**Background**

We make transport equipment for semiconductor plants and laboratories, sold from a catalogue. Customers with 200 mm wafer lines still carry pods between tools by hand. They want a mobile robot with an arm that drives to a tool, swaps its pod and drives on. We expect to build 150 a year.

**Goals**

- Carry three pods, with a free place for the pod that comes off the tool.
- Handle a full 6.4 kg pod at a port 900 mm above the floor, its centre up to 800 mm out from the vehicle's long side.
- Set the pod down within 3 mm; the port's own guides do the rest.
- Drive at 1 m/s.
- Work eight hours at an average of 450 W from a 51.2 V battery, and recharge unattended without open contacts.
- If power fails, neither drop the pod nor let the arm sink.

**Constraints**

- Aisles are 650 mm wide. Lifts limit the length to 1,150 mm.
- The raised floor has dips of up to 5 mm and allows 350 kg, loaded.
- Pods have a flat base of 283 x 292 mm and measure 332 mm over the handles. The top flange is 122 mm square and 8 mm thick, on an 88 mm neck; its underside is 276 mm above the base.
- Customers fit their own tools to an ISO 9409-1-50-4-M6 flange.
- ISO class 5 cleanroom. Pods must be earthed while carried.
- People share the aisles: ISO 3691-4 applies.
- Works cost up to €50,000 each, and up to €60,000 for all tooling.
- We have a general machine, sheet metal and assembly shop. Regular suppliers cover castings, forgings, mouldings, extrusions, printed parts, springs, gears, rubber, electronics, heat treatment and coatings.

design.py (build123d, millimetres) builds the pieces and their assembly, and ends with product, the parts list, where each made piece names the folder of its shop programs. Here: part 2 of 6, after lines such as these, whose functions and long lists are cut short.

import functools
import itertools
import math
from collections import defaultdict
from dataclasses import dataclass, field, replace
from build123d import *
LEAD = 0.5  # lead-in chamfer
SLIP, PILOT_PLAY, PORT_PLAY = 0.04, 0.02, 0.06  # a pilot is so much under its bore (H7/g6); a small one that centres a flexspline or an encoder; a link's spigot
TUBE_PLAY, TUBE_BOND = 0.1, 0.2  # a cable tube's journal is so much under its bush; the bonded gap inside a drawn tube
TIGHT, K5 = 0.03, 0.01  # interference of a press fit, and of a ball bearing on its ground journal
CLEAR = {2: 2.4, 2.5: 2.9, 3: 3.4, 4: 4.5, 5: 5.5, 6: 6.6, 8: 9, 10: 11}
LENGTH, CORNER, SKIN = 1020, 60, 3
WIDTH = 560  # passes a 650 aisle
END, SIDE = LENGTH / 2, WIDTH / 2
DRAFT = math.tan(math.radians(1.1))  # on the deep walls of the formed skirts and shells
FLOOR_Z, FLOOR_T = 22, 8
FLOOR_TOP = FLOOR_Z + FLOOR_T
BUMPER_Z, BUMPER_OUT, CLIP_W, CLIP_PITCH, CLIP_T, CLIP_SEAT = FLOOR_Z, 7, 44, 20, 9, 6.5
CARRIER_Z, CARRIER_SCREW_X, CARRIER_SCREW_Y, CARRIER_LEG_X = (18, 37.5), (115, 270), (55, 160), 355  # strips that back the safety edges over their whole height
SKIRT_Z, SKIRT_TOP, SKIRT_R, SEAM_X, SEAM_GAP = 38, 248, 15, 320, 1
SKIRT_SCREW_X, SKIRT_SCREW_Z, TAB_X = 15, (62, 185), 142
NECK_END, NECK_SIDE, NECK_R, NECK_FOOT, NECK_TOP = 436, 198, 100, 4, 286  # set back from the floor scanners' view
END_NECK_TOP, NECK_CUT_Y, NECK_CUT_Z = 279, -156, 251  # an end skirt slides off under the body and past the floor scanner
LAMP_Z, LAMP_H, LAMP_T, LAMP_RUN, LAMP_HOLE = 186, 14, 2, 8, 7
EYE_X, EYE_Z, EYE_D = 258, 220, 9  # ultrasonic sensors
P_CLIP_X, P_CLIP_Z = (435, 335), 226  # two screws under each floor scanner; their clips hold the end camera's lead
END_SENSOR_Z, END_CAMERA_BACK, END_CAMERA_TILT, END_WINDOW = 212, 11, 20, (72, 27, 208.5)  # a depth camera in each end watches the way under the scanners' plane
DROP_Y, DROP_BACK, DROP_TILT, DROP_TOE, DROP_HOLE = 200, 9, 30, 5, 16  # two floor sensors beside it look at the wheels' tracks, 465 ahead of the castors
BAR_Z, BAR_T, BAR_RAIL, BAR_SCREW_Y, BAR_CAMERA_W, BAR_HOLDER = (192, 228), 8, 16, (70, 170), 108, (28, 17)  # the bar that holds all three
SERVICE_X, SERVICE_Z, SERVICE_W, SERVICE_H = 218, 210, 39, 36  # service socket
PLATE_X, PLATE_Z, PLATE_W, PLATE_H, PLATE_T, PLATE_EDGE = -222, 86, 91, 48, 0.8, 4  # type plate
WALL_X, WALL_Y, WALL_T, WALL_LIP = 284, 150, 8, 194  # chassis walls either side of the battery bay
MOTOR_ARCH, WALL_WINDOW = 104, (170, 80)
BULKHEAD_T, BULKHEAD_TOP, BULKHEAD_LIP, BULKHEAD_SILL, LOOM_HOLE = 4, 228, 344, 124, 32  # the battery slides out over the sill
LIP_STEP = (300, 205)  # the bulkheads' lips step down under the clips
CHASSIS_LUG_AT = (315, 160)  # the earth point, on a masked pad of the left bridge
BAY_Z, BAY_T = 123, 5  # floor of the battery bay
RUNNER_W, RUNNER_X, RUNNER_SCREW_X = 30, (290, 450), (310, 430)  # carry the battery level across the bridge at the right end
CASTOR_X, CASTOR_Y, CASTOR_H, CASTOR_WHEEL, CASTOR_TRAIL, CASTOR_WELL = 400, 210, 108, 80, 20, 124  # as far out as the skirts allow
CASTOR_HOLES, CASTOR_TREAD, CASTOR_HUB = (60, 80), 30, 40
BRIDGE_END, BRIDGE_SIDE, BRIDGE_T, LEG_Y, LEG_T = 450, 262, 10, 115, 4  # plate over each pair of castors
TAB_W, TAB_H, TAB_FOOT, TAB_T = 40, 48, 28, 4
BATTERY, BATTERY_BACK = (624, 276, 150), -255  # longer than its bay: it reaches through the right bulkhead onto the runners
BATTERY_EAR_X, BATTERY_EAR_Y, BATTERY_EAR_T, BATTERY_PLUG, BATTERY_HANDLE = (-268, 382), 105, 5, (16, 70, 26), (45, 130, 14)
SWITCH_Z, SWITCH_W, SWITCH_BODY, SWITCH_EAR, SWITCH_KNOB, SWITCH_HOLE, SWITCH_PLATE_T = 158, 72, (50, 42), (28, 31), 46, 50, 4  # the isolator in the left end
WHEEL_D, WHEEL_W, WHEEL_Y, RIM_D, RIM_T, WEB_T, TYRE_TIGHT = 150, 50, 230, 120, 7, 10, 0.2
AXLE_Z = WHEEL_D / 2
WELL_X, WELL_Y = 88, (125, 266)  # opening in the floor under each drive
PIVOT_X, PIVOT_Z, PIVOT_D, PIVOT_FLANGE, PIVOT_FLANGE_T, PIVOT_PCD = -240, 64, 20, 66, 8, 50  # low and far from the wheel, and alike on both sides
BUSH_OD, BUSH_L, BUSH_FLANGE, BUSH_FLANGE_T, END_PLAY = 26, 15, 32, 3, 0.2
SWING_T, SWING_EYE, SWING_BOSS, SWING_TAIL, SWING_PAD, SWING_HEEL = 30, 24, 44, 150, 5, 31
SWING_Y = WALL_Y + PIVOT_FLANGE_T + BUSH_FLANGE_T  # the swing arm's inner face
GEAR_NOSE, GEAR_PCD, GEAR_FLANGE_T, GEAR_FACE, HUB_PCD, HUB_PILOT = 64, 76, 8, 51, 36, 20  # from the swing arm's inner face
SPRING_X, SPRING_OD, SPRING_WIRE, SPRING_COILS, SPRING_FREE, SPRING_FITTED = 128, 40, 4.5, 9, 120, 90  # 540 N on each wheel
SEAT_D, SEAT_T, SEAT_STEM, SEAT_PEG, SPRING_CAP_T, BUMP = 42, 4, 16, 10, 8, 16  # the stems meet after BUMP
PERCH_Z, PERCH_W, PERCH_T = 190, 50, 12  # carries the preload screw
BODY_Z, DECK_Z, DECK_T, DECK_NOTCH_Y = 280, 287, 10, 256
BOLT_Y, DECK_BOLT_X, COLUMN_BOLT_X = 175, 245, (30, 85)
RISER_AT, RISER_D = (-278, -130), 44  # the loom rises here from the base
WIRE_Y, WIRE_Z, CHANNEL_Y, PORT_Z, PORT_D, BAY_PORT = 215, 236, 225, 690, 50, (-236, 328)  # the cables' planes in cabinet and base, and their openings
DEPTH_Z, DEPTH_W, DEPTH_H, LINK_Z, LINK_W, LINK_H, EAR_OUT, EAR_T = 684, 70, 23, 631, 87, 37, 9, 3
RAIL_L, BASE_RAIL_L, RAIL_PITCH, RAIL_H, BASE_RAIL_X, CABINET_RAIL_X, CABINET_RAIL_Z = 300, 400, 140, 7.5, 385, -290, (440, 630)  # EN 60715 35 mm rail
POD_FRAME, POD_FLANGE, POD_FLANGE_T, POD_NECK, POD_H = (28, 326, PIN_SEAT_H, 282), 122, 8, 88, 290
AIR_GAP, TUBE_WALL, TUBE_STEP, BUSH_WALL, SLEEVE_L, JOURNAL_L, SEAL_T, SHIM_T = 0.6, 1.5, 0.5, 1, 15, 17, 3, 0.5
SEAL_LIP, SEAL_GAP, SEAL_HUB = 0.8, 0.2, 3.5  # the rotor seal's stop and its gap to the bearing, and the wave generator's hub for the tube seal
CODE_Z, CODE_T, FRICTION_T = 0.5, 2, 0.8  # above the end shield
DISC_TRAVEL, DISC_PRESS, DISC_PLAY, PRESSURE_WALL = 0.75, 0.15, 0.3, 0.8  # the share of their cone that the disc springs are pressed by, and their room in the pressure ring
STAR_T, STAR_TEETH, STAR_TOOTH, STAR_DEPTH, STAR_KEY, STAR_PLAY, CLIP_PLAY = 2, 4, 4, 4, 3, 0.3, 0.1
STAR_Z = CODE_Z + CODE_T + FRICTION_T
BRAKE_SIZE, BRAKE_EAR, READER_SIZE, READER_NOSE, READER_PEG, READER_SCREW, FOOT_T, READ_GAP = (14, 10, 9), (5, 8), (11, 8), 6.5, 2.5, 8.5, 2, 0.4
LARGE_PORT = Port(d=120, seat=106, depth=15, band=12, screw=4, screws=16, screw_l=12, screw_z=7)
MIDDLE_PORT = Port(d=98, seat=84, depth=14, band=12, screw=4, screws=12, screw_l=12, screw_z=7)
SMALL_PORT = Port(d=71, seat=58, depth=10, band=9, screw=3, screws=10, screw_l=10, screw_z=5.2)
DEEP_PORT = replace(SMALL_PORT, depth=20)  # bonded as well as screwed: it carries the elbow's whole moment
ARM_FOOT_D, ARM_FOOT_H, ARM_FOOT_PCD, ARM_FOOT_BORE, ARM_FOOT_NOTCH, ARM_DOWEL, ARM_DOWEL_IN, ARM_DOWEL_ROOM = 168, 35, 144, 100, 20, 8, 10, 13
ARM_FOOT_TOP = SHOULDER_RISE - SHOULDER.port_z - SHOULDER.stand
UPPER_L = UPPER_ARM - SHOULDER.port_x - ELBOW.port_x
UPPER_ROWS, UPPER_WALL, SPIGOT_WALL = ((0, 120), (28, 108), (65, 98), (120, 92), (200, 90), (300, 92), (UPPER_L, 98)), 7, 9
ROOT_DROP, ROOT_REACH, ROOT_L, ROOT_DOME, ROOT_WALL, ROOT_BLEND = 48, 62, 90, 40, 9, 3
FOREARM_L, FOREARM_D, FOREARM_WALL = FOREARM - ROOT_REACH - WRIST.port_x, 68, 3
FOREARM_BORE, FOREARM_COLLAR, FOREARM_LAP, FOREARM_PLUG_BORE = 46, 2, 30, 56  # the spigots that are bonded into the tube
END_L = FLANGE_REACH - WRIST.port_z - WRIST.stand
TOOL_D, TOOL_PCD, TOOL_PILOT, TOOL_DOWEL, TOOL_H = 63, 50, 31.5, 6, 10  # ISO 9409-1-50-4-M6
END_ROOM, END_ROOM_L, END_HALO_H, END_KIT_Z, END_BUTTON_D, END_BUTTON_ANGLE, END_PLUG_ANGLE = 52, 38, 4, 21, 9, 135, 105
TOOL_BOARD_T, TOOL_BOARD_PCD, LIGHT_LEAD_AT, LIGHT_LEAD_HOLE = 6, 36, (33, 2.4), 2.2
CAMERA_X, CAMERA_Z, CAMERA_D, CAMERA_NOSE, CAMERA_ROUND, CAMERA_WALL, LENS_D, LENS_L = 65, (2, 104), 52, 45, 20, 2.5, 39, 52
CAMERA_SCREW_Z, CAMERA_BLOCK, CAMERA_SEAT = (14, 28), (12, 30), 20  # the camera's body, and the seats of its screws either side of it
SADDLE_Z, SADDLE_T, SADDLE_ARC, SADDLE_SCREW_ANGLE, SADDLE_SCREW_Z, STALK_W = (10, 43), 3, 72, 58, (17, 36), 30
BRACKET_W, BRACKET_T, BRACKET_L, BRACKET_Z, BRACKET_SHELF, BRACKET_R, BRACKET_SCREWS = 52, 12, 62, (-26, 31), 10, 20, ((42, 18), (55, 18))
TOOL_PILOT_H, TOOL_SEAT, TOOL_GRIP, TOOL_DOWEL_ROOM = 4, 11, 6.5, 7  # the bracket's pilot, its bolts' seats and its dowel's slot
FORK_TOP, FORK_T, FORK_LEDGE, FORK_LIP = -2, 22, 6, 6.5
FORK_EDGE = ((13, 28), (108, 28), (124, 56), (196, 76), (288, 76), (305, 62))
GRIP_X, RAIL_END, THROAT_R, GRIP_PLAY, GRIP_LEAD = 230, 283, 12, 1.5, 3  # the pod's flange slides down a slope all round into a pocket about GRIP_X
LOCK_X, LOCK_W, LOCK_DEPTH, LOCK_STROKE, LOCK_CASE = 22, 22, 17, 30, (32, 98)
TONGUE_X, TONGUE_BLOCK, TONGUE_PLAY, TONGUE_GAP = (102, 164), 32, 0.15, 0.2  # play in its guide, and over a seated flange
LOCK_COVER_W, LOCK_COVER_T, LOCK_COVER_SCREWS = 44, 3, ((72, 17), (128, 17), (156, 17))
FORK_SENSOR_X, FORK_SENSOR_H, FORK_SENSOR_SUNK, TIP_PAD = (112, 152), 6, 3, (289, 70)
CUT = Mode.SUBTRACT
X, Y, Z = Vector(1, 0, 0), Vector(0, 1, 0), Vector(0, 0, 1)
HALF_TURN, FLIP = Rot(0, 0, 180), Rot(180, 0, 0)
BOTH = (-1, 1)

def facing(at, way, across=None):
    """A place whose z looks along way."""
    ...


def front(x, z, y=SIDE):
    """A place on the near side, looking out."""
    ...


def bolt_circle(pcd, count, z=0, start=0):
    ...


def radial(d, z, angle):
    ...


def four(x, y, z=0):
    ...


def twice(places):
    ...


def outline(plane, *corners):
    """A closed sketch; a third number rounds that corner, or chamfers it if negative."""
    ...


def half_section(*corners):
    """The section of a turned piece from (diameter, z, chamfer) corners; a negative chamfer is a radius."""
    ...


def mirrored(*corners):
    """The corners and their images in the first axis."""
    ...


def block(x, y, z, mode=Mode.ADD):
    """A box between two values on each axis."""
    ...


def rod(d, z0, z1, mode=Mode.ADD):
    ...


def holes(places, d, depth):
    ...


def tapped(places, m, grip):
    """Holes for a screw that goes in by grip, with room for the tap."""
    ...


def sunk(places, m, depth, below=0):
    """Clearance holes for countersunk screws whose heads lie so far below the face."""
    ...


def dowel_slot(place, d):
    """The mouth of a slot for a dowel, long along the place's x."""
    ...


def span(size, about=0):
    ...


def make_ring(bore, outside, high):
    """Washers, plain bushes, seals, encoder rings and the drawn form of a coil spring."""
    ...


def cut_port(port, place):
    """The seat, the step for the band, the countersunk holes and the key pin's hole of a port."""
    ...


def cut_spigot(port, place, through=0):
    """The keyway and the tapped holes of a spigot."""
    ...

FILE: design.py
def make_flexspline(j):
    g = j.gear
    outer, inner, top = g.pitch_d - 0.3, g.pitch_d - 1.9, g.cup + g.width - 0.5
    with BuildPart() as cup:
        revolve(half_section((g.bore, 0), (g.boss_d, 0), (g.boss_d, 0.5), (outer - 0.4, 0.5, -3), (outer - 0.4, g.cup - 1), (outer, g.cup), (outer, top), (inner, top),
                             (inner, 1.1, -2.4), (g.boss_d, 1.1), (g.boss_d, g.boss_t), (g.bore, g.boss_t)), Axis.Z)
        holes(bolt_circle(g.boss_pcd, g.boss_screws, g.boss_t), CLEAR[g.boss_screw], g.boss_t)
    return cup.part


def make_wave_generator(j):
    g = j.gear
    race, outer, hub, gland = 0.82 * g.pitch_d, g.pitch_d - 2.2, j.balls.d + 2, j.tube_seal + 5
    with BuildPart() as plug:  # cam and thin bearing; their ellipse of a few tenths is drawn round
        revolve(half_section((j.nose, 0), (race - 3, 0), (race - 3, 1.5), (race + 2, 1.5), (race + 2, 0), (outer, 0, LEAD), (outer, g.width - 0.8),
                             (hub, g.width - 0.8), (hub, g.width), (j.nose, g.width)), Axis.Z)
        revolve(half_section((j.tube_seal, 0), (j.tube_seal, -SEAL_HUB, 0.3), (gland, -SEAL_HUB, LEAD), (gland, 0)), Axis.Z)  # takes the tube seal
    return plug.part


def make_stator(j):
    m = j.motor
    coil_out, coil_in = m.od - 2 * m.rim - 1.4, m.gap_d + 2.6
    with BuildPart() as stator:
        revolve(half_section((m.gap_d, 0), (coil_in, 0), (coil_in, -m.ends, 1), (coil_out, -m.ends, 1), (coil_out, 0), (m.od, 0, 0.3), (m.od, m.stack), (coil_out, m.stack),
                             (coil_out, m.stack + m.ends, 1), (coil_in, m.stack + m.ends, 1), (coil_in, m.stack), (m.gap_d, m.stack)), Axis.Z)
        with Locations((0, 0, m.stack / 2)), PolarLocations(m.gap_d / 2, 18):
            Box(2, 1.2, m.stack, mode=CUT)  # slot mouths
    return stator.part


def make_rotor(j):
    m = j.motor
    with BuildPart() as rotor:
        outside = m.gap_d - 2 * AIR_GAP
        revolve(half_section((m.bore, 0, 0.3), (outside, 0), (outside, m.stack), (m.bore, m.stack)), Axis.Z)
        with Locations((0, 0, m.stack / 2)), PolarLocations(m.gap_d / 2 - AIR_GAP, 20):
            Box(3, 0.5, m.stack, mode=CUT)  # between the magnets
    return rotor.part


def make_outer_ring(b):
    mid, vee = b.width / 2, b.width / 4
    with BuildPart() as ring:
        revolve(half_section((b.pitch_d + 2, 0), (b.od, 0, 0.3), (b.od, b.width, 0.3), (b.pitch_d + 2, b.width), (b.pitch_d + 0.2, b.width - 0.3), (b.pitch_d + 0.2, mid + vee),
                             (b.pitch_d + 0.2 + 2 * vee, mid), (b.pitch_d + 0.2, mid - vee), (b.pitch_d + 0.2, 0.3)), Axis.Z)
    return ring.part


def make_inner_ring(b):
    mid, vee = b.width / 2, b.width / 4
    with BuildPart() as ring:  # the row of balls or rollers is drawn as one ridge
        revolve(half_section((b.d, 0, 0.3), (b.pitch_d - 0.2, 0), (b.pitch_d - 0.2, mid - vee), (b.pitch_d + 2 * vee, mid), (b.pitch_d - 0.2, mid + vee),
                             (b.pitch_d - 0.2, b.width), (b.d, b.width, 0.3)), Axis.Z)
    return ring.part


def make_output_seal(j):
    with BuildPart() as seal:
        revolve(half_section((j.seal, 0), (j.seal, SEAL_T - 0.2), (j.seal - 3, SEAL_T - 0.2), (j.seal - 3, 1), (j.neck + 3, 1), (j.neck + 3, SEAL_T - 0.5), (j.neck, SEAL_T - 1),
                             (j.neck + 2, 0)), Axis.Z)
    return seal.part


def make_lip_seal(d, outside, width):
    """A narrow seal without a garter spring. Its lip looks down, toward the gear's grease."""
    wall = (outside - d) / 3
    with BuildPart() as seal:
        revolve(half_section((outside, 0), (outside, width, 0.3), (d + wall, width), (d, 1), (d + 0.7 * wall, 0.5), (d + 1.5 * wall, width - 0.8), (outside - wall, width - 0.8),
                             (outside - wall, 0)), Axis.Z)
    return seal.part


def make_bearing_shim(j):
    """Picked at assembly to set the rotor's end play."""
    return make_ring(j.balls.od - 4, j.balls.od - 0.1, SHIM_T)


def make_sleeve(j):
    return make_ring(j.tube, j.tube + 2 * BUSH_WALL, SLEEVE_L)


def make_code_ring(bore, outside):
    with BuildPart() as ring:
        revolve(half_section((bore, 0, 0.1), (outside, 0), (outside, CODE_T), (bore, CODE_T)), Axis.Z)
    return ring.part


def make_disc_spring(j):
    c = j.clutch
    cone = (1 - DISC_TRAVEL) * c.cone + DISC_PRESS
    with BuildPart() as spring:  # the uppermost presses into the shim
        revolve(half_section((c.od, 0), (c.od, c.t), (c.bore, cone + c.t), (c.bore, cone)), Axis.Z)
    return spring.part


def make_brake_shim(j):
    """Picked at assembly to set the disc springs' height."""
    return make_ring(j.nose + 0.1, j.clutch.shim_d, j.clutch.shim_t)


def make_circlip(j):
    c, inner = j.clutch, j.clutch.groove / 2
    with BuildPart() as clip:
        with BuildSketch():
            with Locations((0, 0.2 * c.back)):
                Circle(inner + 0.8 * c.back)
            with Locations((0, -0.6 * inner)):
                Rectangle(3 * c.lug, inner, align=(Align.CENTER, Align.MAX))
            Circle(inner + c.lug, mode=Mode.INTERSECT)
            Circle(inner, mode=CUT)
            Rectangle(c.lug, 2 * inner, align=(Align.CENTER, Align.MAX), mode=CUT)
            with Locations(*[(side * c.lug, -math.sqrt((inner + c.lug / 2) ** 2 - c.lug ** 2)) for side in BOTH]):
                Circle(c.lug / 4.5, mode=CUT)  # for the pliers
        extrude(amount=c.clip_t)
    return clip.part


def make_brake_solenoid():
    length, width, high = BRAKE_SIZE
    with BuildPart() as coil:
        block((0, length), span(width), (0, high))
        block(span(6, BRAKE_EAR[0]), span(2 * BRAKE_EAR[1] + 5), (0, FOOT_T))
        with Locations(facing((0, 0, STAR_Z + STAR_T / 2), -X)):
            rod(3, 0, 0.7)
        holes([Pos(BRAKE_EAR[0], side * BRAKE_EAR[1], FOOT_T) for side in BOTH], CLEAR[2], FOOT_T)
    return coil.part


def make_read_head(ring_z, nose=0):
    length, width = READER_SIZE
    with BuildPart() as head:
        block((0, length), span(width), (0, FOOT_T))
        block((0, length / 2), span(width), (0, ring_z + CODE_T))
        block((-nose, length / 2), span(width), (ring_z, ring_z + CODE_T))
        with Locations((READER_PEG + 1, 0)):
            rod(2, -1.5, 0)
        holes([Pos(READER_SCREW, 0, FOOT_T)], CLEAR[2], FOOT_T)
    return head.part


def make_board_stud(j):
    with BuildPart() as stud:
        with BuildSketch():
            RegularPolygon(2.5, 6, major_radius=False, rotation=30)
        extrude(amount=j.stud)
        rod(2.5, -4, 0)
        holes([Pos(0, 0, j.stud)], 2.5, 6)
    return stud.part


# ================================================================ arm links
def arm_foot_screws(z):
    return bolt_circle(ARM_FOOT_PCD, 4, z, 45)


def arm_dowels(z):
    return bolt_circle(ARM_FOOT_PCD, 2, z)


ARM_FOOT_HOLE, ARM_FOOT_SLOT = (p * FLIP for p in arm_dowels(0))


def make_arm_foot():
    """One dowel locates it by a reamed hole; the other clocks it by a slot that points at that hole."""
    port = LARGE_PORT
    with BuildPart() as foot:
        revolve(half_section((ARM_FOOT_BORE, 0, LEAD), (ARM_FOOT_D, 0, LEAD), (ARM_FOOT_D, ARM_FOOT_H), (port.d, ARM_FOOT_TOP - port.band - 3),
                             (port.d, ARM_FOOT_TOP), (ARM_FOOT_BORE, ARM_FOOT_TOP)), Axis.Z)
        cut_port(port, Pos(0, 0, ARM_FOOT_TOP))
        holes(arm_foot_screws(ARM_FOOT_TOP), ARM_FOOT_NOTCH, ARM_FOOT_TOP - ARM_FOOT_H)
        holes(arm_foot_screws(ARM_FOOT_H), CLEAR[10], ARM_FOOT_H)
        holes([ARM_FOOT_HOLE], ARM_DOWEL, ARM_DOWEL_ROOM)
        extrude(dowel_slot(ARM_FOOT_SLOT, ARM_DOWEL), -ARM_DOWEL_ROOM, mode=CUT)
    return foot.part


def upper_arm_room():
    """Rows of the cored hollow, as (z, diameter)."""
    return [(0, LARGE_PORT.seat - 2 * SPIGOT_WALL), *((z, d - 2 * UPPER_WALL) for z, d in UPPER_ROWS[2:-1]), (UPPER_L, MIDDLE_PORT.seat - 2 * SPIGOT_WALL)]


def flared(rows, low, high):
    """The half section inside a smooth line through rows, with corners (diameter, z) below and above it."""
    line = [(d / 2, z) for z, d in rows]
    with BuildSketch(Plane.XZ) as section:
        with BuildLine():
            Spline(*line)
            Polyline(line[-1], *((d / 2, z) for d, z in high), (0, high[-1][1]), (0, low[-1][1]), *((d / 2, z) for d, z in reversed(low)), line[0])
        make_face()
    return section.sketch


def spigot(port, z, way):
    d, end = port.seat - PORT_PLAY, z + way * port.spigot_l
    return [(d, z), (d, end - way * LEAD), (d - 2 * LEAD, end)]


def make_upper_arm():
    room = upper_arm_room()
    with BuildPart() as arm:
        revolve(flared(UPPER_ROWS, spigot(LARGE_PORT, 0, -1), spigot(MIDDLE_PORT, UPPER_L, 1)), Axis.Z)
        revolve(flared(room, [(room[0][1], -LARGE_PORT.depth)], [(room[-1][1], UPPER_L + MIDDLE_PORT.depth)]), Axis.Z, mode=CUT)
        cut_spigot(LARGE_PORT, Pos(), SPIGOT_WALL + 1)
        cut_spigot(MIDDLE_PORT, Pos(0, 0, UPPER_L) * FLIP, SPIGOT_WALL + 1)
    return arm.part


ROOT_PORT = facing((ROOT_REACH, 0, -ROOT_DROP), X, -Z)
ROOT_PLUG = radial(MIDDLE_PORT.d, -ROOT_DROP, 180)  # closes the hole that a rod pushes the leads through


def root_outside(stock=0):
    with BuildPart() as body:
        add(revolve(half_section((0, stock), (MIDDLE_PORT.d, stock), (MIDDLE_PORT.d, -ROOT_L, -ROOT_DOME), (0, -ROOT_L)), Axis.Z, mode=Mode.PRIVATE).moved(HALF_TURN))
        with Locations(ROOT_PORT):
            rod(SMALL_PORT.d, -ROOT_REACH, stock)
        fillet([e for e in body.edges() if e.geom_type not in (GeomType.LINE, GeomType.CIRCLE)], ROOT_BLEND)
    return body.part


def root_room(out=0):
    bore = MIDDLE_PORT.d - 2 * ROOT_WALL
    with BuildPart() as room:
        add(revolve(half_section((0, out), (bore, out), (bore, ROOT_WALL - ROOT_L, ROOT_WALL - ROOT_DOME), (0, ROOT_WALL - ROOT_L)), Axis.Z, mode=Mode.PRIVATE).moved(HALF_TURN))
        with Locations(ROOT_PORT):
            rod(SMALL_PORT.seat - 6, -ROOT_REACH, out)
    return room.part


def make_forearm_root():
    with BuildPart() as root:
        add(root_outside())
        add(root_room(), mode=CUT)
        cut_port(MIDDLE_PORT, Pos())
        cut_port(DEEP_PORT, ROOT_PORT)
        holes([ROOT_PLUG], 4, ROOT_WALL + 1)
    return root.part


def make_forearm():
    with BuildPart() as arm:
        rod(FOREARM_D, FOREARM_COLLAR, FOREARM_L - FOREARM_COLLAR)
        rod(FOREARM_D - 2 * FOREARM_WALL, 0, FOREARM_L, CUT)
    return arm.part


def make_forearm_spigot(port):
    """One is bonded into each end of the forearm, in a jig that holds their keyways in line."""
    plug, top = FOREARM_D - 2 * FOREARM_WALL - TUBE_BOND, FOREARM_COLLAR + FOREARM_LAP
    with BuildPart() as end:
        revolve(half_section((FOREARM_BORE, -port.spigot_l, LEAD), *reversed(spigot(port, 0, -1)), (FOREARM_D, 0), (FOREARM_D, FOREARM_COLLAR), (plug, FOREARM_COLLAR), (plug, top, LEAD),
                             (FOREARM_PLUG_BORE, top), (FOREARM_PLUG_BORE, FOREARM_LAP / 3), (FOREARM_BORE, FOREARM_COLLAR)), Axis.Z)
        cut_spigot(port, Pos(), (port.seat - FOREARM_BORE) / 2 + 1)
    return end.part


def saddle_screws(d):
    return [radial(d, z, side * SADDLE_SCREW_ANGLE) for z in SADDLE_SCREW_Z for side in BOTH]


def end_fittings(d):
    """The hand-guiding button and the gripper's socket."""
    return [radial(d, END_KIT_Z, angle) for angle in (END_BUTTON_ANGLE, END_PLUG_ANGLE)]


def tool_board_screws(z):
    return [p * FLIP for p in bolt_circle(TOOL_BOARD_PCD, 2, z, 90)]


def make_end_module():
    """From the last joint's spigot at z = 0 to the tool flange."""
    port = SMALL_PORT
    with BuildPart() as module:
        revolve(half_section((END_ROOM, 0), (port.d, 0), (port.d, END_L - TOOL_H), (TOOL_D, END_L - TOOL_H), (TOOL_D, END_L, LEAD), (TOOL_PILOT, END_L, LEAD),
                             (TOOL_PILOT, END_L - 5), (0, END_L - 5), (0, END_ROOM_L), (END_ROOM, END_ROOM_L)), Axis.Z)
        cut_port(port, FLIP)
        tapped(bolt_circle(TOOL_PCD, 4, END_L, 45), 6, 9.5)
        holes(bolt_circle(TOOL_PCD, 1, END_L), TOOL_DOWEL, 8)
        tapped(saddle_screws(port.d), 3, 5)
        tapped(tool_board_screws(END_ROOM_L), 3, 12 - TOOL_BOARD_T)
        holes([*end_fittings(port.d), radial(port.d, END_KIT_Z, 0)], END_BUTTON_D, 12)
        holes([Pos(*LIGHT_LEAD_AT, END_L - TOOL_H)], LIGHT_LEAD_HOLE, END_L - TOOL_H - END_KIT_Z)  # the flange light's lead drops into the camera's cable hole
    return module.part


def camera_screws(y):
    """About the camera's axis."""
    return [facing((0, side * y, z), side * Y) for side in BOTH for z in CAMERA_SCREW_Z]


def camera_room():
    back, nose = CAMERA_Z
    waist, lens, bore = nose - LENS_L, LENS_D + 0.4, CAMERA_D - 2 * CAMERA_WALL
    with BuildPart() as room:
        revolve(half_section((0, back + CAMERA_WALL), (bore, back + CAMERA_WALL, CAMERA_WALL - CAMERA_ROUND), (bore, waist - 6), (lens - 5, waist - 2), (lens - 5, waist),
                             (lens, waist), (lens, nose), (0, nose)), Axis.Z)
        with Locations(*camera_screws(CAMERA_BLOCK[1] / 2)):  # leaves the screws' bosses
            rod(9, 0, CAMERA_D, CUT)
    return room.part


def make_camera_housing():
    (back, nose), r = CAMERA_Z, SMALL_PORT.d / 2
    waist = nose - LENS_L
    with BuildPart() as housing:
        with BuildSketch(Plane.XY.offset(SADDLE_Z[0])):  # saddle and stalk
            Circle(r + SADDLE_T)
            reach = 2 * r * math.tan(math.radians(SADDLE_ARC))
            Polygon((0, 0), (2 * r, -reach), (2 * r, reach), align=None, mode=Mode.INTERSECT)
            with Locations((CAMERA_X / 2, 0)):
                Rectangle(CAMERA_X, STALK_W)
        extrude(amount=SADDLE_Z[1] - SADDLE_Z[0])
        add(revolve(half_section((0, back), (CAMERA_D, back, -CAMERA_ROUND), (CAMERA_D, waist, -200), (CAMERA_NOSE, nose, -2), (0, nose)), Axis.Z,
                    mode=Mode.PRIVATE).moved(Pos(CAMERA_X, 0)))
        add(camera_room().moved(Pos(CAMERA_X, 0)), mode=CUT)
        rod(2 * r, back, nose, CUT)
        holes([Pos(CAMERA_X, 0) * p for p in camera_screws(CAMERA_D)], 5.5, CAMERA_D - CAMERA_SEAT)
        holes([Pos(CAMERA_X, 0) * p for p in camera_screws(CAMERA_SEAT)], CLEAR[2.5], CAMERA_SEAT)
        holes([radial(2 * CAMERA_X, END_KIT_Z, 0)], END_BUTTON_D + 3, CAMERA_X)
        holes(saddle_screws(2 * (r + SADDLE_T)), CLEAR[3], 2 * SADDLE_T)
    return housing.part


def make_wrist_camera():
    waist, nose = CAMERA_Z[1] - LENS_L, CAMERA_Z[1]
    with BuildPart() as camera:
        revolve(half_section((0, waist), (LENS_D, waist, LEAD), (LENS_D, nose - 1), (LENS_D - 8, nose - 1), (20, nose - 5), (0, nose - 4)), Axis.Z)
        block(span(CAMERA_BLOCK[0]), span(CAMERA_BLOCK[1]), (CAMERA_SCREW_Z[0] - 4, waist))
        holes(camera_screws(CAMERA_BLOCK[1] / 2), 2.5, 7)
    return camera.part


def make_end_fitting(head, high):
    with BuildPart() as fitting:
        revolve(half_section((0, -10), (END_BUTTON_D, -10, LEAD), (END_BUTTON_D, 0), (head, 0), (head, high, LEAD), (0, high)), Axis.Z)
    return fitting.part


def make_tool_board():
    with BuildPart() as board:  # potted
        rod(END_ROOM - 0.2, -TOOL_BOARD_T, 0)
        block(span(22), span(14), (-TOOL_BOARD_T - 3, -TOOL_BOARD_T))
        holes(tool_board_screws(-TOOL_BOARD_T), CLEAR[3], TOOL_BOARD_T)
    return board.part


# ================================================================ gripper
FORK_UNDER = FORK_TOP - FORK_T
LEDGE_Z, LIP_Z = FORK_UNDER + FORK_LEDGE, FORK_UNDER + FORK_LEDGE + FORK_LIP
POCKET_W = POD_FLANGE + 2 * GRIP_PLAY
MOUTH_W = POCKET_W + 2 * GRIP_LEAD + 0.6  # above the slope
SENSOR_Z = FORK_UNDER + FORK_SENSOR_SUNK
LOCK_FLOOR = FORK_TOP - LOCK_DEPTH
LOCK_AXIS = LOCK_FLOOR + 7.5


def tool_screws(x):
    return [facing((x, 0, 0), X, Z) * p for p in bolt_circle(TOOL_PCD, 4, 0, 45)]


def paired(spots, z):
    return [Pos(x, side * y, z) for x, y in spots for side in BOTH]


BRACKET_SLOT = facing((0, 0, TOOL_PCD / 2), -X, Z)


def make_fork_bracket():
    """Its pilot centres it on the tool flange, and the dowel clocks it by a radial slot."""
    low, high = BRACKET_Z
    with BuildPart() as bracket:
        extrude(outline(Plane.XZ, (0, low), (BRACKET_T, low), (BRACKET_T, FORK_TOP), (BRACKET_L, FORK_TOP), (BRACKET_L, BRACKET_SHELF, 3),
                        (BRACKET_T + 2, BRACKET_SHELF, BRACKET_R), (BRACKET_T + 2, high), (0, high)), BRACKET_W / 2, both=True)
        with Locations(facing((0, 0, 0), -X)):
            add(revolve(half_section((0, 0), (TOOL_PILOT - SLIP, 0), (TOOL_PILOT - SLIP, TOOL_PILOT_H, LEAD), (0, TOOL_PILOT_H)), Axis.Z, mode=Mode.PRIVATE))
        holes(tool_screws(BRACKET_T), CLEAR[6], BRACKET_T)
        holes(tool_screws(BRACKET_L), TOOL_SEAT, BRACKET_L - TOOL_GRIP)
        extrude(dowel_slot(BRACKET_SLOT, TOOL_DOWEL), -TOOL_DOWEL_ROOM, mode=CUT)
        sunk(paired(BRACKET_SCREWS, BRACKET_SHELF), 5, BRACKET_SHELF - FORK_TOP)
    return bracket.part


def flange_pocket(z, width):
    with BuildSketch(Plane.XY.offset(z)) as pocket:
        with Locations((GRIP_X, 0)):
            RectangleRounded(width, width, 8 + (width - POCKET_W) / 2)
    return pocket.sketch


def lock_room():
    end = GRIP_X - POCKET_W / 2 + 6
    with BuildSketch(Plane.XY.offset(LOCK_FLOOR)) as room:
        with Locations(((LOCK_X + end) / 2, 0)):
            RectangleRounded(end - LOCK_X, LOCK_W, 5.5)
    return room.sketch


def sensor_recess():
    """Under the fork, for the sensor and its lead."""
    back, nose = FORK_SENSOR_X
    with BuildSketch(Plane.XY.offset(SENSOR_Z)) as recess:
        with Locations(((back + nose) / 2, 0)):
            RectangleRounded(nose - back + 6, LOCK_COVER_W + 2, 3.5)
        with Locations(((BRACKET_L + back) / 2, 0)):
            RectangleRounded(back - BRACKET_L, 8, 3.5)
    return recess.sketch


def sensor_screws(z):
    return [p * FLIP for p in paired([(FORK_SENSOR_X[1] - 10, 17)], z)]

def make_fork():
    """Two tines pass under the pod's flange, which then sinks into the pocket behind their lips."""
    tip, throat = FORK_EDGE[-1][0], POD_NECK / 2 + GRIP_PLAY + GRIP_LEAD
    with BuildPart() as fork:
        extrude(outline(Plane.XY.offset(FORK_UNDER), *mirrored(FORK_EDGE[0], (*FORK_EDGE[1], 10), *((*c, 4) for c in FORK_EDGE[2:]), (tip, throat + 5),
                                                               (tip - 12, throat), (GRIP_X - throat - 2, throat, THROAT_R))), FORK_T)
        block((RAIL_END, tip), span(WIDTH), (LIP_Z, FORK_TOP), CUT)
        for pocket in (flange_pocket(LEDGE_Z, POCKET_W), flange_pocket(LIP_Z, MOUTH_W), lock_room()):
            extrude(pocket, FORK_T, mode=CUT)
        extrude(flange_pocket(LIP_Z - GRIP_LEAD, POCKET_W), GRIP_LEAD, taper=-45, mode=CUT)
        extrude(sensor_recess(), -FORK_SENSOR_SUNK, mode=CUT)
        tapped(paired(BRACKET_SCREWS, FORK_TOP), 5, 8)
        tapped(paired(LOCK_COVER_SCREWS, FORK_TOP), 3, 7)
        holes([Pos(LOCK_CASE[0] - 4, 0, LOCK_FLOOR)], 3, FORK_T)
        holes([Pos(LOCK_CASE[0] + 6, 7, LOCK_FLOOR)], 5.5, FORK_T)
        tapped(sensor_screws(SENSOR_Z), 3, 6)
        holes(paired([TIP_PAD], LIP_Z), 5, 6)
    return fork.part


def make_lock_cover():
    with BuildPart() as cover:
        with BuildSketch():
            with Locations(((BRACKET_L + TONGUE_X[1]) / 2, 0)):
                RectangleRounded(TONGUE_X[1] - BRACKET_L - 2, LOCK_COVER_W, 4)
        extrude(amount=LOCK_COVER_T)
        holes(paired(LOCK_COVER_SCREWS, LOCK_COVER_T), CLEAR[3], LOCK_COVER_T)
    return cover.part


def make_lock_tongue():
    """Slides over the pod's flange, far enough that the flange can't tilt over the lips. A flange that isn't seated stops it short of its end switch."""
    (heel, tip), low, high, under = TONGUE_X, LOCK_FLOOR + TONGUE_PLAY, FORK_TOP - TONGUE_PLAY, LEDGE_Z + POD_FLANGE_T + TONGUE_GAP
    with BuildPart() as tongue:
        extrude(outline(Plane.XZ, (heel, low), (heel + TONGUE_BLOCK, low), (heel + TONGUE_BLOCK, under, 3.2), (tip, under, -1), (tip, high),
                        (heel, high)), LOCK_W / 2 - 0.2, both=True)
        tapped([facing((heel, 0, LOCK_AXIS), -X)], 4, 8)
    return tongue.part


def make_lock_case():
    back, nose = LOCK_CASE
    with BuildPart() as case:
        block((back, nose), (-7.5, 3.5), (LOCK_FLOOR, LOCK_FLOOR + 15))
        block((back + 14, nose), span(15), (LOCK_FLOOR, LOCK_FLOOR + 15))
        block((back - 8, back), span(8), (LOCK_FLOOR, LOCK_FLOOR + 4))
        holes([Pos(back - 4, 0, LOCK_FLOOR + 4)], CLEAR[3], 4)
        with Locations(facing((nose, 0, LOCK_AXIS), X)):
            rod(8.2, -4, 0, CUT)
            rod(10.2, -8 - LOCK_STROKE, -4, CUT)
    return case.part


def make_lock_rod():
    with BuildPart() as ram:
        with Locations(facing((LOCK_CASE[1], 0, LOCK_AXIS), X)):
            rod(10, -8 - LOCK_STROKE, -4 - LOCK_STROKE)
            rod(8, -4 - LOCK_STROKE, TONGUE_X[0] - LOCK_CASE[1])
            rod(4, 0, TONGUE_X[0] - LOCK_CASE[1] + 8)
    return ram.part


def make_fork_sensor():
    back, nose = FORK_SENSOR_X
    with BuildPart() as sensor:
        extrude(outline(Plane.XZ, (back, 0), (back + 10, -FORK_SENSOR_H), (nose, -FORK_SENSOR_H, 2), (nose, 0)), 12, both=True)
        block(span(10, sensor_screws(0)[0].position.X), span(42), (-2, 0))
        holes(sensor_screws(-2), CLEAR[3], 2)
    return sensor.part


def make_tip_pad():
    with BuildPart() as pad:  # its barbed stem is drawn smooth
        revolve(half_section((0, -5), (5, -5, LEAD), (5, 0), (9, 0), (9, 7, -3), (0, 7)), Axis.Z)
    return pad.part


# ================================================================ base
INNER_END, INNER_SIDE, INNER_R = END - SKIN, SIDE - SKIN, CORNER - SKIN
BULKHEAD_X = WALL_X + BULKHEAD_T
BRIDGE_TOP, BAY_TOP = CASTOR_H + BRIDGE_T, BAY_Z + BAY_T
SPRING_Y, SPRING_Z = -SWING_Y - SWING_T / 2, AXLE_Z + SWING_PAD + SEAT_T
CASTORS = four(CASTOR_X, CASTOR_Y, CASTOR_H)
TABS = twice([Pos(side * TAB_X, -INNER_SIDE, FLOOR_TOP) for side in BOTH])
FLOOR_MID = FLOOR_Z + FLOOR_T / 2
CLIPS = twice([front(side * SEAM_X, FLOOR_MID, INNER_SIDE) for side in BOTH])
PIVOT_DROP = PIVOT_Z - AXLE_Z
SWITCH = facing((-BRIDGE_END - SWITCH_PLATE_T, 0, SWITCH_Z), -X)
SWITCH_OPENING = facing((END, 0, SWITCH_Z), X)
END_CAMERA = Pos(END - END_CAMERA_BACK, 0, END_SENSOR_Z) * Rot(0, END_CAMERA_TILT, 0) * facing((0, 0, 0), X)
DROP_SENSORS = [Pos(END - DROP_BACK, side * DROP_Y, END_SENSOR_Z) * Rot(0, 0, 90 + side * DROP_TOE) * Rot(DROP_TILT, 0, 0) for side in BOTH]  # each looks along its -y
CHASSIS_LUG = Pos(*CHASSIS_LUG_AT, BRIDGE_TOP) * Rot(0, 0, -90)


def bent(plane, t, *corners):
    """The section of a bent sheet: t thick on the left of a line through corners (u, v, inner radius)."""
    points, shifted, outer, inner = [Vector(*c[:2]) for c in corners], [], [], []
    ways = [(b - a).normalized() for a, b in zip(points, points[1:])]
    for k, (point, corner) in enumerate(zip(points, corners)):
        before, after = ways[max(k - 1, 0)], ways[min(k, len(ways) - 1)]
        shifted = point + Z.cross(before + after) * (t / (1 + before.dot(after)))
        radius = corner[2] if len(corner) > 2 else 0
        turns_left = before.cross(after).Z > 0
        outer.append((point.X, point.Y, radius and radius + t * turns_left))
        inner.append((shifted.X, shifted.Y, radius and radius + t * (not turns_left)))
    return outline(plane, *outer, *reversed(inner))


def skirt_screws(xs, y):
    return [front(x, z, y) for x in xs for z in SKIRT_SCREW_Z]


def end_skirt_screws(y):
    return [facing((SEAM_X + SKIRT_SCREW_X, side * y, z), side * Y) for side in BOTH for z in SKIRT_SCREW_Z]


def tab_screws(y):
    return [front(side * TAB_X, SKIRT_SCREW_Z[0] + 5, y) for side in BOTH]


def tab_feet(z=0):
    return [Pos(side * TAB_W / 4, TAB_FOOT - 9, z) for side in BOTH]


def clip_screws(z=0):
    return [Pos(side * CLIP_PITCH / 2, 0, z) for side in BOTH]


def side_carrier_screws(out):
    return [front(side * x, FLOOR_MID, INNER_SIDE + out) for side in BOTH for x in CARRIER_SCREW_X]


def end_carrier_screws(out):
    legs = [facing((CARRIER_LEG_X, side * (INNER_SIDE + out), FLOOR_MID), side * Y) for side in BOTH]
    return legs + [facing((INNER_END + out, side * y, FLOOR_MID), X) for side in BOTH for y in CARRIER_SCREW_Y]


def make_floor_plate():
    with BuildPart() as plate:
        with BuildSketch(Plane.XY.offset(FLOOR_Z)):
            RectangleRounded(2 * INNER_END, 2 * INNER_SIDE, INNER_R)
            with GridLocations(2 * CASTOR_X, 2 * CASTOR_Y, 2, 2):
                Circle(CASTOR_WELL / 2, mode=CUT)
            with GridLocations(0, sum(WELL_Y), 1, 2):
                RectangleRounded(2 * WELL_X, WELL_Y[1] - WELL_Y[0], 8, mode=CUT)
        extrude(amount=FLOOR_T)
        tapped([clip * p for clip in CLIPS for p in clip_screws()] + twice(side_carrier_screws(0) + end_carrier_screws(0)), 4, 7)
        holes([tab * p for tab in TABS for p in tab_feet()], 4, FLOOR_T)
    return plate.part


def pivot_screws(y, hand=1):
    return [front(hand * PIVOT_X, PIVOT_Z, y) * p for p in bolt_circle(PIVOT_PCD, 4, 0, 45)]


def deck_bolts(z):
    return [Pos(side * DECK_BOLT_X, -BOLT_Y, z) for side in BOTH]


def column_bolts(z):
    return [Pos(side * x, -BOLT_Y, z) for x in COLUMN_BOLT_X for side in BOTH]


def make_chassis_wall():
    with BuildPart() as wall:
        extrude(bent(Plane.YZ, WALL_T, (WALL_T - WALL_Y, FLOOR_TOP), (WALL_T - WALL_Y, DECK_Z, 1.5 * WALL_T), (-WALL_LIP, DECK_Z)), WALL_X, both=True)
        with BuildSketch(Plane.XZ.offset(WALL_Y)):
            with Locations((0, FLOOR_TOP)):
                RectangleRounded(MOTOR_ARCH, 2 * (BAY_Z - FLOOR_TOP), 12)
            with Locations((-WALL_X / 2, PERCH_Z)):
                RectangleRounded(*WALL_WINDOW, 20)
        extrude(amount=-WALL_T, mode=CUT)
        block((-WALL_X, RISER_AT[0] + RISER_D / 2 - 2), span(WIDTH), (BULKHEAD_TOP, DECK_Z), CUT)  # the loom passes here
        with Locations(front(PIVOT_X, PIVOT_Z, WALL_Y)):
            CounterSinkHole(PIVOT_D / 2, PIVOT_D / 2 + 0.8, WALL_T, 90)
        holes(pivot_screws(WALL_Y), 6, WALL_T)
        holes(deck_bolts(DECK_Z) + column_bolts(DECK_Z), 8, WALL_T)
    return wall.part


def make_far_chassis_wall():
    with BuildPart() as wall:
        add(mirror(make_chassis_wall(), Plane.XZ, mode=Mode.PRIVATE))
    return wall.part


MOTOR_LEAD_HOLES = facing((WALL_X, 0, AXLE_Z), -X), Pos(BULKHEAD_X + LOOM_HOLE, 0, BRIDGE_TOP)  # in the bulkhead and in the bridge


def make_bulkhead():
    with BuildPart() as wall:
        extrude(bent(Plane.XY.offset(FLOOR_TOP), BULKHEAD_T, (BULKHEAD_LIP, INNER_SIDE), (WALL_X, INNER_SIDE, BULKHEAD_T), (WALL_X, -INNER_SIDE, BULKHEAD_T),
                     (BULKHEAD_LIP, -INNER_SIDE)), BULKHEAD_TOP - FLOOR_TOP)
        with BuildSketch(Plane.YZ.offset(WALL_X)):
            with Locations((0, BULKHEAD_TOP)):
                RectangleRounded(2 * (WALL_Y - WALL_T), 2 * (BULKHEAD_TOP - BULKHEAD_SILL), 3)
        extrude(amount=BULKHEAD_T, mode=CUT)
        block((LIP_STEP[0], END), span(WIDTH), (LIP_STEP[1], BULKHEAD_TOP), CUT)
        holes(MOTOR_LEAD_HOLES[:1], RISER_D, BULKHEAD_T)
        holes([Pos(shift, 0) * p for p in end_skirt_screws(INNER_SIDE) for shift in (0, -2 * SKIRT_SCREW_X)], 4, BULKHEAD_T)
    return wall.part


def rail_screws(z=0):
    return [Pos(k * RAIL_PITCH, 0, z) for k in (-1, 0, 1)]


BASE_RAIL = Pos(BASE_RAIL_X, 0, BRIDGE_TOP) * Rot(0, 0, 90)
RUNNERS = [Pos(0, side * BATTERY_EAR_Y) for side in BOTH]


def runner_screws(z):
    return [Pos(x, 0, z) for x in RUNNER_SCREW_X]


def battery_screws(end, z):
    """Into the bay's floor at the left end (0), and through the runners into the bridge at the right (1)."""
    return [Pos(BATTERY_EAR_X[end], side * BATTERY_EAR_Y, z) for side in BOTH]


def make_castor_bridge():
    with BuildPart() as plate:
        extrude(outline(Plane.XY.offset(CASTOR_H), *mirrored((BULKHEAD_X, BRIDGE_SIDE), (BRIDGE_END, BRIDGE_SIDE, 15))), BRIDGE_T)
        holes([Pos(0, 0, BRIDGE_T) * c * p for c in CASTORS[2:] for p in four(*(v / 2 for v in CASTOR_HOLES))], 8, BRIDGE_T)
        holes(MOTOR_LEAD_HOLES[1:], RISER_D, BRIDGE_T)
        holes([CHASSIS_LUG] + [BASE_RAIL * p for p in rail_screws()] + [at * p for at in RUNNERS for p in runner_screws(BRIDGE_TOP)], 4, BRIDGE_T)
        holes(battery_screws(1, BRIDGE_TOP), 5, BRIDGE_T)
    return plate.part


def make_battery_runner():
    with BuildPart() as runner:
        block(RUNNER_X, span(RUNNER_W), (BRIDGE_TOP, BAY_TOP))
        sunk(runner_screws(BAY_TOP), 4, BAY_TOP - BRIDGE_TOP, below=1)
        holes([Pos(BATTERY_EAR_X[1], 0, BAY_TOP)], CLEAR[5], BAY_TOP - BRIDGE_TOP)
    return runner.part


def make_switch_plate():
    """Stands on the end of the left bridge; its face is z = 0."""
    with BuildPart() as plate:
        with BuildSketch():
            RectangleRounded(SWITCH_W + 8, 2 * (SWITCH_Z - CASTOR_H), 4)
        extrude(amount=-SWITCH_PLATE_T)
        holes(four(*SWITCH_EAR), 4, SWITCH_PLATE_T)
    return plate.part


def make_main_switch():
    """Its handle stands in a hole of the end skirt, where it takes a padlock."""
    (high, deep), face = SWITCH_BODY, END - BRIDGE_END - SWITCH_PLATE_T
    with BuildPart() as switch:
        block(span(SWITCH_W), span(SWITCH_W), (0, EAR_T))
        block(span(SWITCH_W), span(high), (0, deep))
        rod(SWITCH_KNOB, deep, face - 6)
        block(span(SWITCH_KNOB - 4), span(9), (deep, face + BUMPER_OUT - 1))
        holes([facing((SWITCH_KNOB / 4, 5, face + 1), Y)], 6, 10)
        holes(four(*SWITCH_EAR, EAR_T), CLEAR[4], EAR_T)
    return switch.part


def make_bridge_leg():
    with BuildPart() as leg:
        extrude(outline(Plane.XZ, (BULKHEAD_X, FLOOR_TOP), (BRIDGE_END, FLOOR_TOP), (BRIDGE_END, CASTOR_H), (BULKHEAD_X, CASTOR_H)), LEG_T / 2, both=True)
    return leg.part


def make_battery_tray():
    with BuildPart() as tray:
        block(span(2 * WALL_X), span(2 * (WALL_Y - WALL_T)), (BAY_Z, BAY_TOP))
        with BuildSketch(Plane.XY.offset(BAY_Z)):
            with GridLocations(WALL_X, 0, 2, 1):
                RectangleRounded(*WALL_WINDOW, 20, rotation=90)
        extrude(amount=BAY_T, mode=CUT)
        holes(battery_screws(0, BAY_TOP), 5, BAY_T)
    return tray.part


def make_skirt_bracket():
    with BuildPart() as tab:
        extrude(bent(Plane.YZ, TAB_T, (0, TAB_H), (0, 0, TAB_T), (TAB_FOOT, 0)), TAB_W / 2, both=True)
        holes([front(0, SKIRT_SCREW_Z[0] + 5 - FLOOR_TOP, 0)], 4, TAB_T)
        holes(tab_feet(TAB_T), CLEAR[4], TAB_T)
    return tab.part


def make_spring_perch():
    with BuildPart() as perch:
        extrude(outline(Plane.XY, (-PERCH_W / 2, -SPRING_Y - WALL_Y), (-PERCH_W / 2, -PERCH_W / 2, 15), (PERCH_W / 2, -PERCH_W / 2, 15), (PERCH_W / 2, -SPRING_Y - WALL_Y)), PERCH_T)
        holes([Pos(0, 0, PERCH_T)], 12, PERCH_T)
    return perch.part


def make_swing_arm():
    """Its origin is the wheel's axis on one face; x is level and y up. Both faces are alike, so it serves on either side."""
    heel, low, high = -SWING_HEEL, PIVOT_DROP - SWING_EYE, PIVOT_DROP + SWING_EYE
    with BuildPart() as arm:
        with BuildSketch():
            with Locations((PIVOT_X, PIVOT_DROP)):
                Circle(SWING_EYE)
            add(outline(Plane.XY, (PIVOT_X, high), (PIVOT_X, low), (-2 * SWING_BOSS, low, 30), (-SWING_BOSS / 2, -SWING_BOSS, 30), (SWING_BOSS / 2, -SWING_BOSS, 30),
                        (1.4 * SWING_BOSS, heel + 8, 20), (SWING_TAIL - 36, heel + 8, 12), (SWING_TAIL - 22, heel, 5), (SWING_TAIL, heel, 2), (SWING_TAIL, SWING_PAD, 2),
                        (SPRING_X - SEAT_D * 0.8, SWING_PAD, 20), (SWING_BOSS / 2, SWING_BOSS + 2, 30), (-SWING_BOSS / 2, SWING_BOSS + 2, 30), (-2 * SWING_BOSS, high, 30)))
        extrude(amount=SWING_T)
        for face in (Pos(0, 0, SWING_T), FLIP):
            for at, d in ((Pos(), GEAR_NOSE), (Pos(PIVOT_X, PIVOT_DROP), BUSH_OD)):
                with Locations(at * face):
                    CounterSinkHole(d / 2, d / 2 + LEAD, SWING_T, 90)
            with Locations(*[face * p for p in bolt_circle(GEAR_PCD, 4, 0, 45)]):
                CounterBoreHole(CLEAR[5] / 2, 4.5, 7, SWING_T)
        holes([facing((SPRING_X, SWING_PAD, SWING_T / 2), Y)], SEAT_PEG, 12)
    return arm.part


def make_pivot_pin():
    journal, top = PIVOT_D - 0.05, PIVOT_FLANGE_T + SWING_T + 2 * BUSH_FLANGE_T + END_PLAY
    with BuildPart() as pin:
        revolve(half_section((0, 1 - WALL_T), (PIVOT_D - SLIP, 1 - WALL_T, LEAD), (PIVOT_D - SLIP, 0, -0.6), (PIVOT_FLANGE, 0), (PIVOT_FLANGE, PIVOT_FLANGE_T - 2, LEAD),
                             (BUSH_FLANGE, PIVOT_FLANGE_T - 2, -0.6), (BUSH_FLANGE, PIVOT_FLANGE_T), (journal, PIVOT_FLANGE_T, -0.6), (journal, top, LEAD), (0, top)), Axis.Z)
        sunk(bolt_circle(PIVOT_PCD, 4, PIVOT_FLANGE_T - 2, 45), 6, PIVOT_FLANGE_T)
        tapped([Pos(0, 0, top)], 8, 14)
    return pin.part


def make_pivot_bush():
    with BuildPart() as bush:
        revolve(half_section((PIVOT_D, BUSH_FLANGE_T, 0.8), (BUSH_FLANGE, BUSH_FLANGE_T), (BUSH_FLANGE, 0), (BUSH_OD, 0), (BUSH_OD, BUSH_FLANGE_T - BUSH_L, LEAD),
                             (PIVOT_D, BUSH_FLANGE_T - BUSH_L)), Axis.Z)
    return bush.part


def spring_guide():
    """Corners from a seat's face: a pilot for the spring's end and half the bump stop."""
    pilot, stem = SPRING_OD - 2 * SPRING_WIRE - 0.6, (SPRING_FITTED - BUMP) / 2
    return [(SEAT_D, 0), (pilot, 0), (pilot, 4, 1), (SEAT_STEM, 4), (SEAT_STEM, stem, 2), (0, stem)]


def make_spring_seat():
    with BuildPart() as seat:
        revolve(half_section((0, -SEAT_T - 9), (SEAT_PEG + TIGHT, -SEAT_T - 9, LEAD), (SEAT_PEG + TIGHT, -SEAT_T), (SEAT_D, -SEAT_T), *spring_guide()), Axis.Z)
    return seat.part


def make_spring_cap():
    with BuildPart() as cap:
        revolve(half_section((0, 5 - SPRING_CAP_T), (12.5, 5 - SPRING_CAP_T), (12.5, -SPRING_CAP_T), (SEAT_D, -SPRING_CAP_T, LEAD), *spring_guide()), Axis.Z)
    return cap.part


def make_wheel_spring():
    return make_ring(SPRING_OD - 2 * SPRING_WIRE, SPRING_OD, SPRING_FITTED)


WHEEL_IN = WHEEL_Y - WHEEL_W / 2 - SWING_Y - GEAR_FACE  # the wheel's inner side, from the gear's output face


def make_wheel_hub():
    inside, out = RIM_D - 2 * RIM_T, WHEEL_IN + WHEEL_W
    with BuildPart() as hub:
        revolve(half_section((HUB_PILOT, 0, LEAD), (inside, 0), (inside, WHEEL_IN), (RIM_D + TYRE_TIGHT, WHEEL_IN, 1), (RIM_D + TYRE_TIGHT, out, 1), (inside, out),
                             (inside, WEB_T), (HUB_PILOT, WEB_T)), Axis.Z)
        holes(bolt_circle(HUB_PCD, 6, WEB_T), CLEAR[6], WEB_T)
    return hub.part


def make_tyre():
    with BuildPart() as tyre:  # tread and steel band are drawn as one
        revolve(half_section((RIM_D, WHEEL_IN), (WHEEL_D, WHEEL_IN, -5), (WHEEL_D, WHEEL_IN + WHEEL_W, -5), (RIM_D, WHEEL_IN + WHEEL_W)), Axis.Z)
    return tyre.part


SERVO_W, SERVO_Z, SERVO_PLUG_Z = 62, (-148, -32), (-60, -125)


def make_servo_case():
    with BuildPart() as case:
        revolve(half_section((0, SERVO_Z[1]), (70, SERVO_Z[1]), (70, -GEAR_FLANGE_T), (2 * SWING_BOSS, -GEAR_FLANGE_T), (2 * SWING_BOSS, 0), (GEAR_NOSE - SLIP, 0),
                             (GEAR_NOSE - SLIP, GEAR_FACE - 9, 1), (50.4, GEAR_FACE - 9), (50.4, GEAR_FACE - 16), (54.4, GEAR_FACE - 16), (54.4, GEAR_FACE - 24), (0, GEAR_FACE - 24)), Axis.Z)
        with BuildSketch(Plane.XY.offset(SERVO_Z[0])):
            RectangleRounded(SERVO_W, SERVO_W, 8)
        extrude(amount=SERVO_Z[1] - SERVO_Z[0])
        for z in SERVO_PLUG_Z:
            block((0, SERVO_W / 2 + 12), span(18), span(20, z))
        holes(bolt_circle(GEAR_PCD, 4, 0, 45), 5, GEAR_FLANGE_T)
    return case.part


def make_servo_output():
    with BuildPart() as flange:
        revolve(half_section((0, GEAR_FACE - 23.8), (54, GEAR_FACE - 23.8), (54, GEAR_FACE - 16.2), (50, GEAR_FACE - 16.2), (50, GEAR_FACE, LEAD), (HUB_PILOT - SLIP, GEAR_FACE),
                             (HUB_PILOT - SLIP, GEAR_FACE + 3, LEAD), (0, GEAR_FACE + 3)), Axis.Z)
        holes(bolt_circle(HUB_PCD, 6, GEAR_FACE), 6, 13)
    return flange.part


CASTOR_AXLE = facing((-CASTOR_TRAIL, 0, CASTOR_WHEEL / 2 - CASTOR_H), Y)


def make_castor_plate():
    with BuildPart() as plate:
        with BuildSketch():
            RectangleRounded(85, 100, 10)
            with GridLocations(*CASTOR_HOLES, 2, 2):
                Circle(CLEAR[8] / 2, mode=CUT)
        extrude(amount=-3)
        revolve(half_section((0, -3), (46, -3), (59, -7.8), (12, -7.8), (12, -15.7), (18, -15.7), (14, -18.7), (0, -18.7)), Axis.Z)  # upper race and king pin
    return plate.part


def make_castor_fork():
    axle, leg = CASTOR_AXLE.position, CASTOR_HUB / 2 + 2.5
    with BuildPart() as fork:
        extrude(bent(Plane.YZ, 2.5, (leg, -CASTOR_H), (leg, -13, 3.75), (-leg, -13, 3.75), (-leg, -CASTOR_H)), CASTOR_WHEEL, both=True)
        extrude(outline(Plane.XZ, (32, -13), (-32, -13), (axle.X - 14, axle.Z - 13, 8), (axle.X + 10, axle.Z - 13, 8), (32, -23)), CASTOR_WHEEL, both=True, mode=Mode.INTERSECT)
        revolve(half_section((0, -13), (64, -13), (59, -8), (0, -8)), Axis.Z)  # lower race
        rod(12.2, -16, 0, CUT)
        with Locations(CASTOR_AXLE):
            rod(10, -leg - 5, leg + 5)
    return fork.part


def make_castor_wheel():
    hub, tread, rim = CASTOR_HUB / 2 - 0.2, CASTOR_TREAD / 2, CASTOR_WHEEL - 24
    with BuildPart() as wheel:
        add(revolve(half_section(*mirrored((10.2, hub), (22, hub), (22, 7), (rim - 4, 7), (rim, tread), (CASTOR_WHEEL, tread, -5))), Axis.Z, mode=Mode.PRIVATE).moved(CASTOR_AXLE))
    return wheel.part


def make_battery():
    length, width, high = BATTERY
    nose = BATTERY_BACK + length
    with BuildPart() as battery:
        block((BATTERY_BACK, nose), span(width), (0, high))
        fillet(battery.edges().filter_by(Axis.Z), 8)
        block((BATTERY_EAR_X[0] - 11, BATTERY_EAR_X[1] + 11), span(2 * BATTERY_EAR_Y + 30), (0, BATTERY_EAR_T))
        holes(battery_screws(0, BATTERY_EAR_T) + battery_screws(1, BATTERY_EAR_T), CLEAR[5], BATTERY_EAR_T)
        block((BATTERY_BACK - BATTERY_PLUG[0], 0), span(BATTERY_PLUG[1]), span(BATTERY_PLUG[2], WIRE_Z - BAY_TOP))
        out, wide, bar = BATTERY_HANDLE
        with BuildSketch(Plane.XY.offset(high / 3)), Locations((nose, 0)):  # pull handle
            RectangleRounded(2 * out, wide, bar + 4)
            RectangleRounded(2 * (out - bar), wide - 2 * bar, 4, mode=CUT)
        extrude(amount=bar)
    return battery.part


def plate_screws(z):
    return four(PLATE_W / 2 - PLATE_EDGE, PLATE_H / 2 - PLATE_EDGE, z)


def make_side_skirt():
    with BuildPart() as skirt:
        extrude(bent(Plane.YZ, SKIN, (-NECK_SIDE, NECK_TOP), (-NECK_SIDE, SKIRT_TOP, NECK_FOOT), (-SIDE, SKIRT_TOP, SKIRT_R - SKIN), (-SIDE, SKIRT_Z)), SEAM_X - SEAM_GAP / 2, both=True)
        holes(skirt_screws(span(2 * (SEAM_X - SKIRT_SCREW_X)), SIDE) + tab_screws(SIDE), CLEAR[4], SKIN)
        holes([front(side * EYE_X, EYE_Z) for side in BOTH], EYE_D + 0.3, SKIN)
        holes([front(PLATE_X, PLATE_Z) * p for p in plate_screws(0)], 2.5, SKIN)
        block(span(SERVICE_W - 4.6, SERVICE_X), (-SIDE, -INNER_SIDE), span(SERVICE_H - 4.6, SERVICE_Z), CUT)
    return skirt.part


def drawn_in(x):
    """How far the end skirt's draft has taken its walls in at x."""
    return (x - BULKHEAD_LIP) * DRAFT


def skirt_body(inset, past=0):
    """The solid inside an end skirt, so far under its skin; it runs past its rims for the forming tool."""
    def plan(z, end, side, radius):
        end, side = end - inset, side - inset
        return outline(Plane.XY.offset(z), *mirrored((start, side - drawn_in(start)), (end, side - drawn_in(end), radius - inset)))

    start = SEAM_X + SEAM_GAP / 2 - past
    with BuildPart() as body:
        extrude(plan(SKIRT_Z - past, END, SIDE, CORNER), NECK_TOP, Z)
        split(bisect_by=Plane((BULKHEAD_LIP, 0, SKIRT_TOP - inset), z_dir=(-DRAFT, 0, -1)))
        fillet(body.faces().sort_by(Axis.Z)[-1].edges().filter_by_position(Axis.X, start + 1, END), SKIRT_R - inset)
        extrude(plan(SKIRT_TOP - SKIRT_R, NECK_END, NECK_SIDE, NECK_R), END_NECK_TOP + past - SKIRT_TOP + SKIRT_R, Z)
        ledge = max(body.faces().filter_by(lambda f: 0.99 < f.normal_at().Z < 0.99995), key=lambda f: f.area)
        fillet([e for e in ledge.edges() if start + 1 < e.center().X < NECK_END + 1 and abs(e.center().Y) < NECK_SIDE], NECK_FOOT + inset)
    return body.part


def lamp_holes():
    x = END - CORNER - LAMP_RUN / 2
    return [facing((x, side * (SIDE - drawn_in(x) + 0.2), LAMP_Z), side * Y) for side in BOTH]


def neck_cut():
    with BuildSketch(Plane.XY.offset(NECK_CUT_Z)) as cut:
        with Locations((SEAM_X - 20, NECK_CUT_Y)):
            RectangleRounded(NECK_END - SEAM_X + 30, NECK_SIDE + NECK_CUT_Y + 20, 6, align=(Align.MIN, Align.MAX))
    return cut.sketch


def p_clip_screws():
    return [facing((x, drawn_in(x) - SIDE, P_CLIP_Z), (DRAFT, -1, 0), (1, DRAFT, 0)) for x in P_CLIP_X]


def p_clips():
    """Behind the wall, with their eyes under the screws."""
    return [at * Pos(0, 0, -SKIN) * Rot(0, 180, 0) for at in p_clip_screws()]


def bar_screws(x):
    return [facing((x, side * y, END_SENSOR_Z), X) for side in BOTH for y in BAR_SCREW_Y]


def end_camera_screws(z=0):
    return [END_CAMERA * p * FLIP for p in ear_screws(DEPTH_W, z)]


def end_window():
    wide, high, z = END_WINDOW
    with BuildSketch(Plane.YZ.offset(END)) as opening:
        with Locations((0, z)):
            RectangleRounded(wide, high, DEPTH_H / 2)
    return opening.sketch


def make_end_skirt():
    with BuildPart() as skirt:
        add(skirt_body(0))
        add(skirt_body(SKIN, 1), mode=CUT)
        holes(end_skirt_screws(SIDE + 1), CLEAR[4], 2 * SKIN)
        holes(lamp_holes(), LAMP_HOLE, 2 * SKIN)
        holes([SWITCH_OPENING], SWITCH_HOLE, 2 * SKIN)
        extrude(neck_cut(), NECK_TOP - NECK_CUT_Z, mode=CUT)
        extrude(end_window(), -2 * SKIN, mode=CUT)
        beam_z = END_SENSOR_Z - (DROP_BACK - SKIN / 2) * math.tan(math.radians(DROP_TILT))
        holes([facing((END, side * DROP_Y, beam_z), X) for side in BOTH], DROP_HOLE, 2 * SKIN)
        holes(bar_screws(END), CLEAR[3], 2 * SKIN)
        holes([p * Pos(0, 0, 1) for p in p_clip_screws()], CLEAR[4], 2 * SKIN)
    return skirt.part
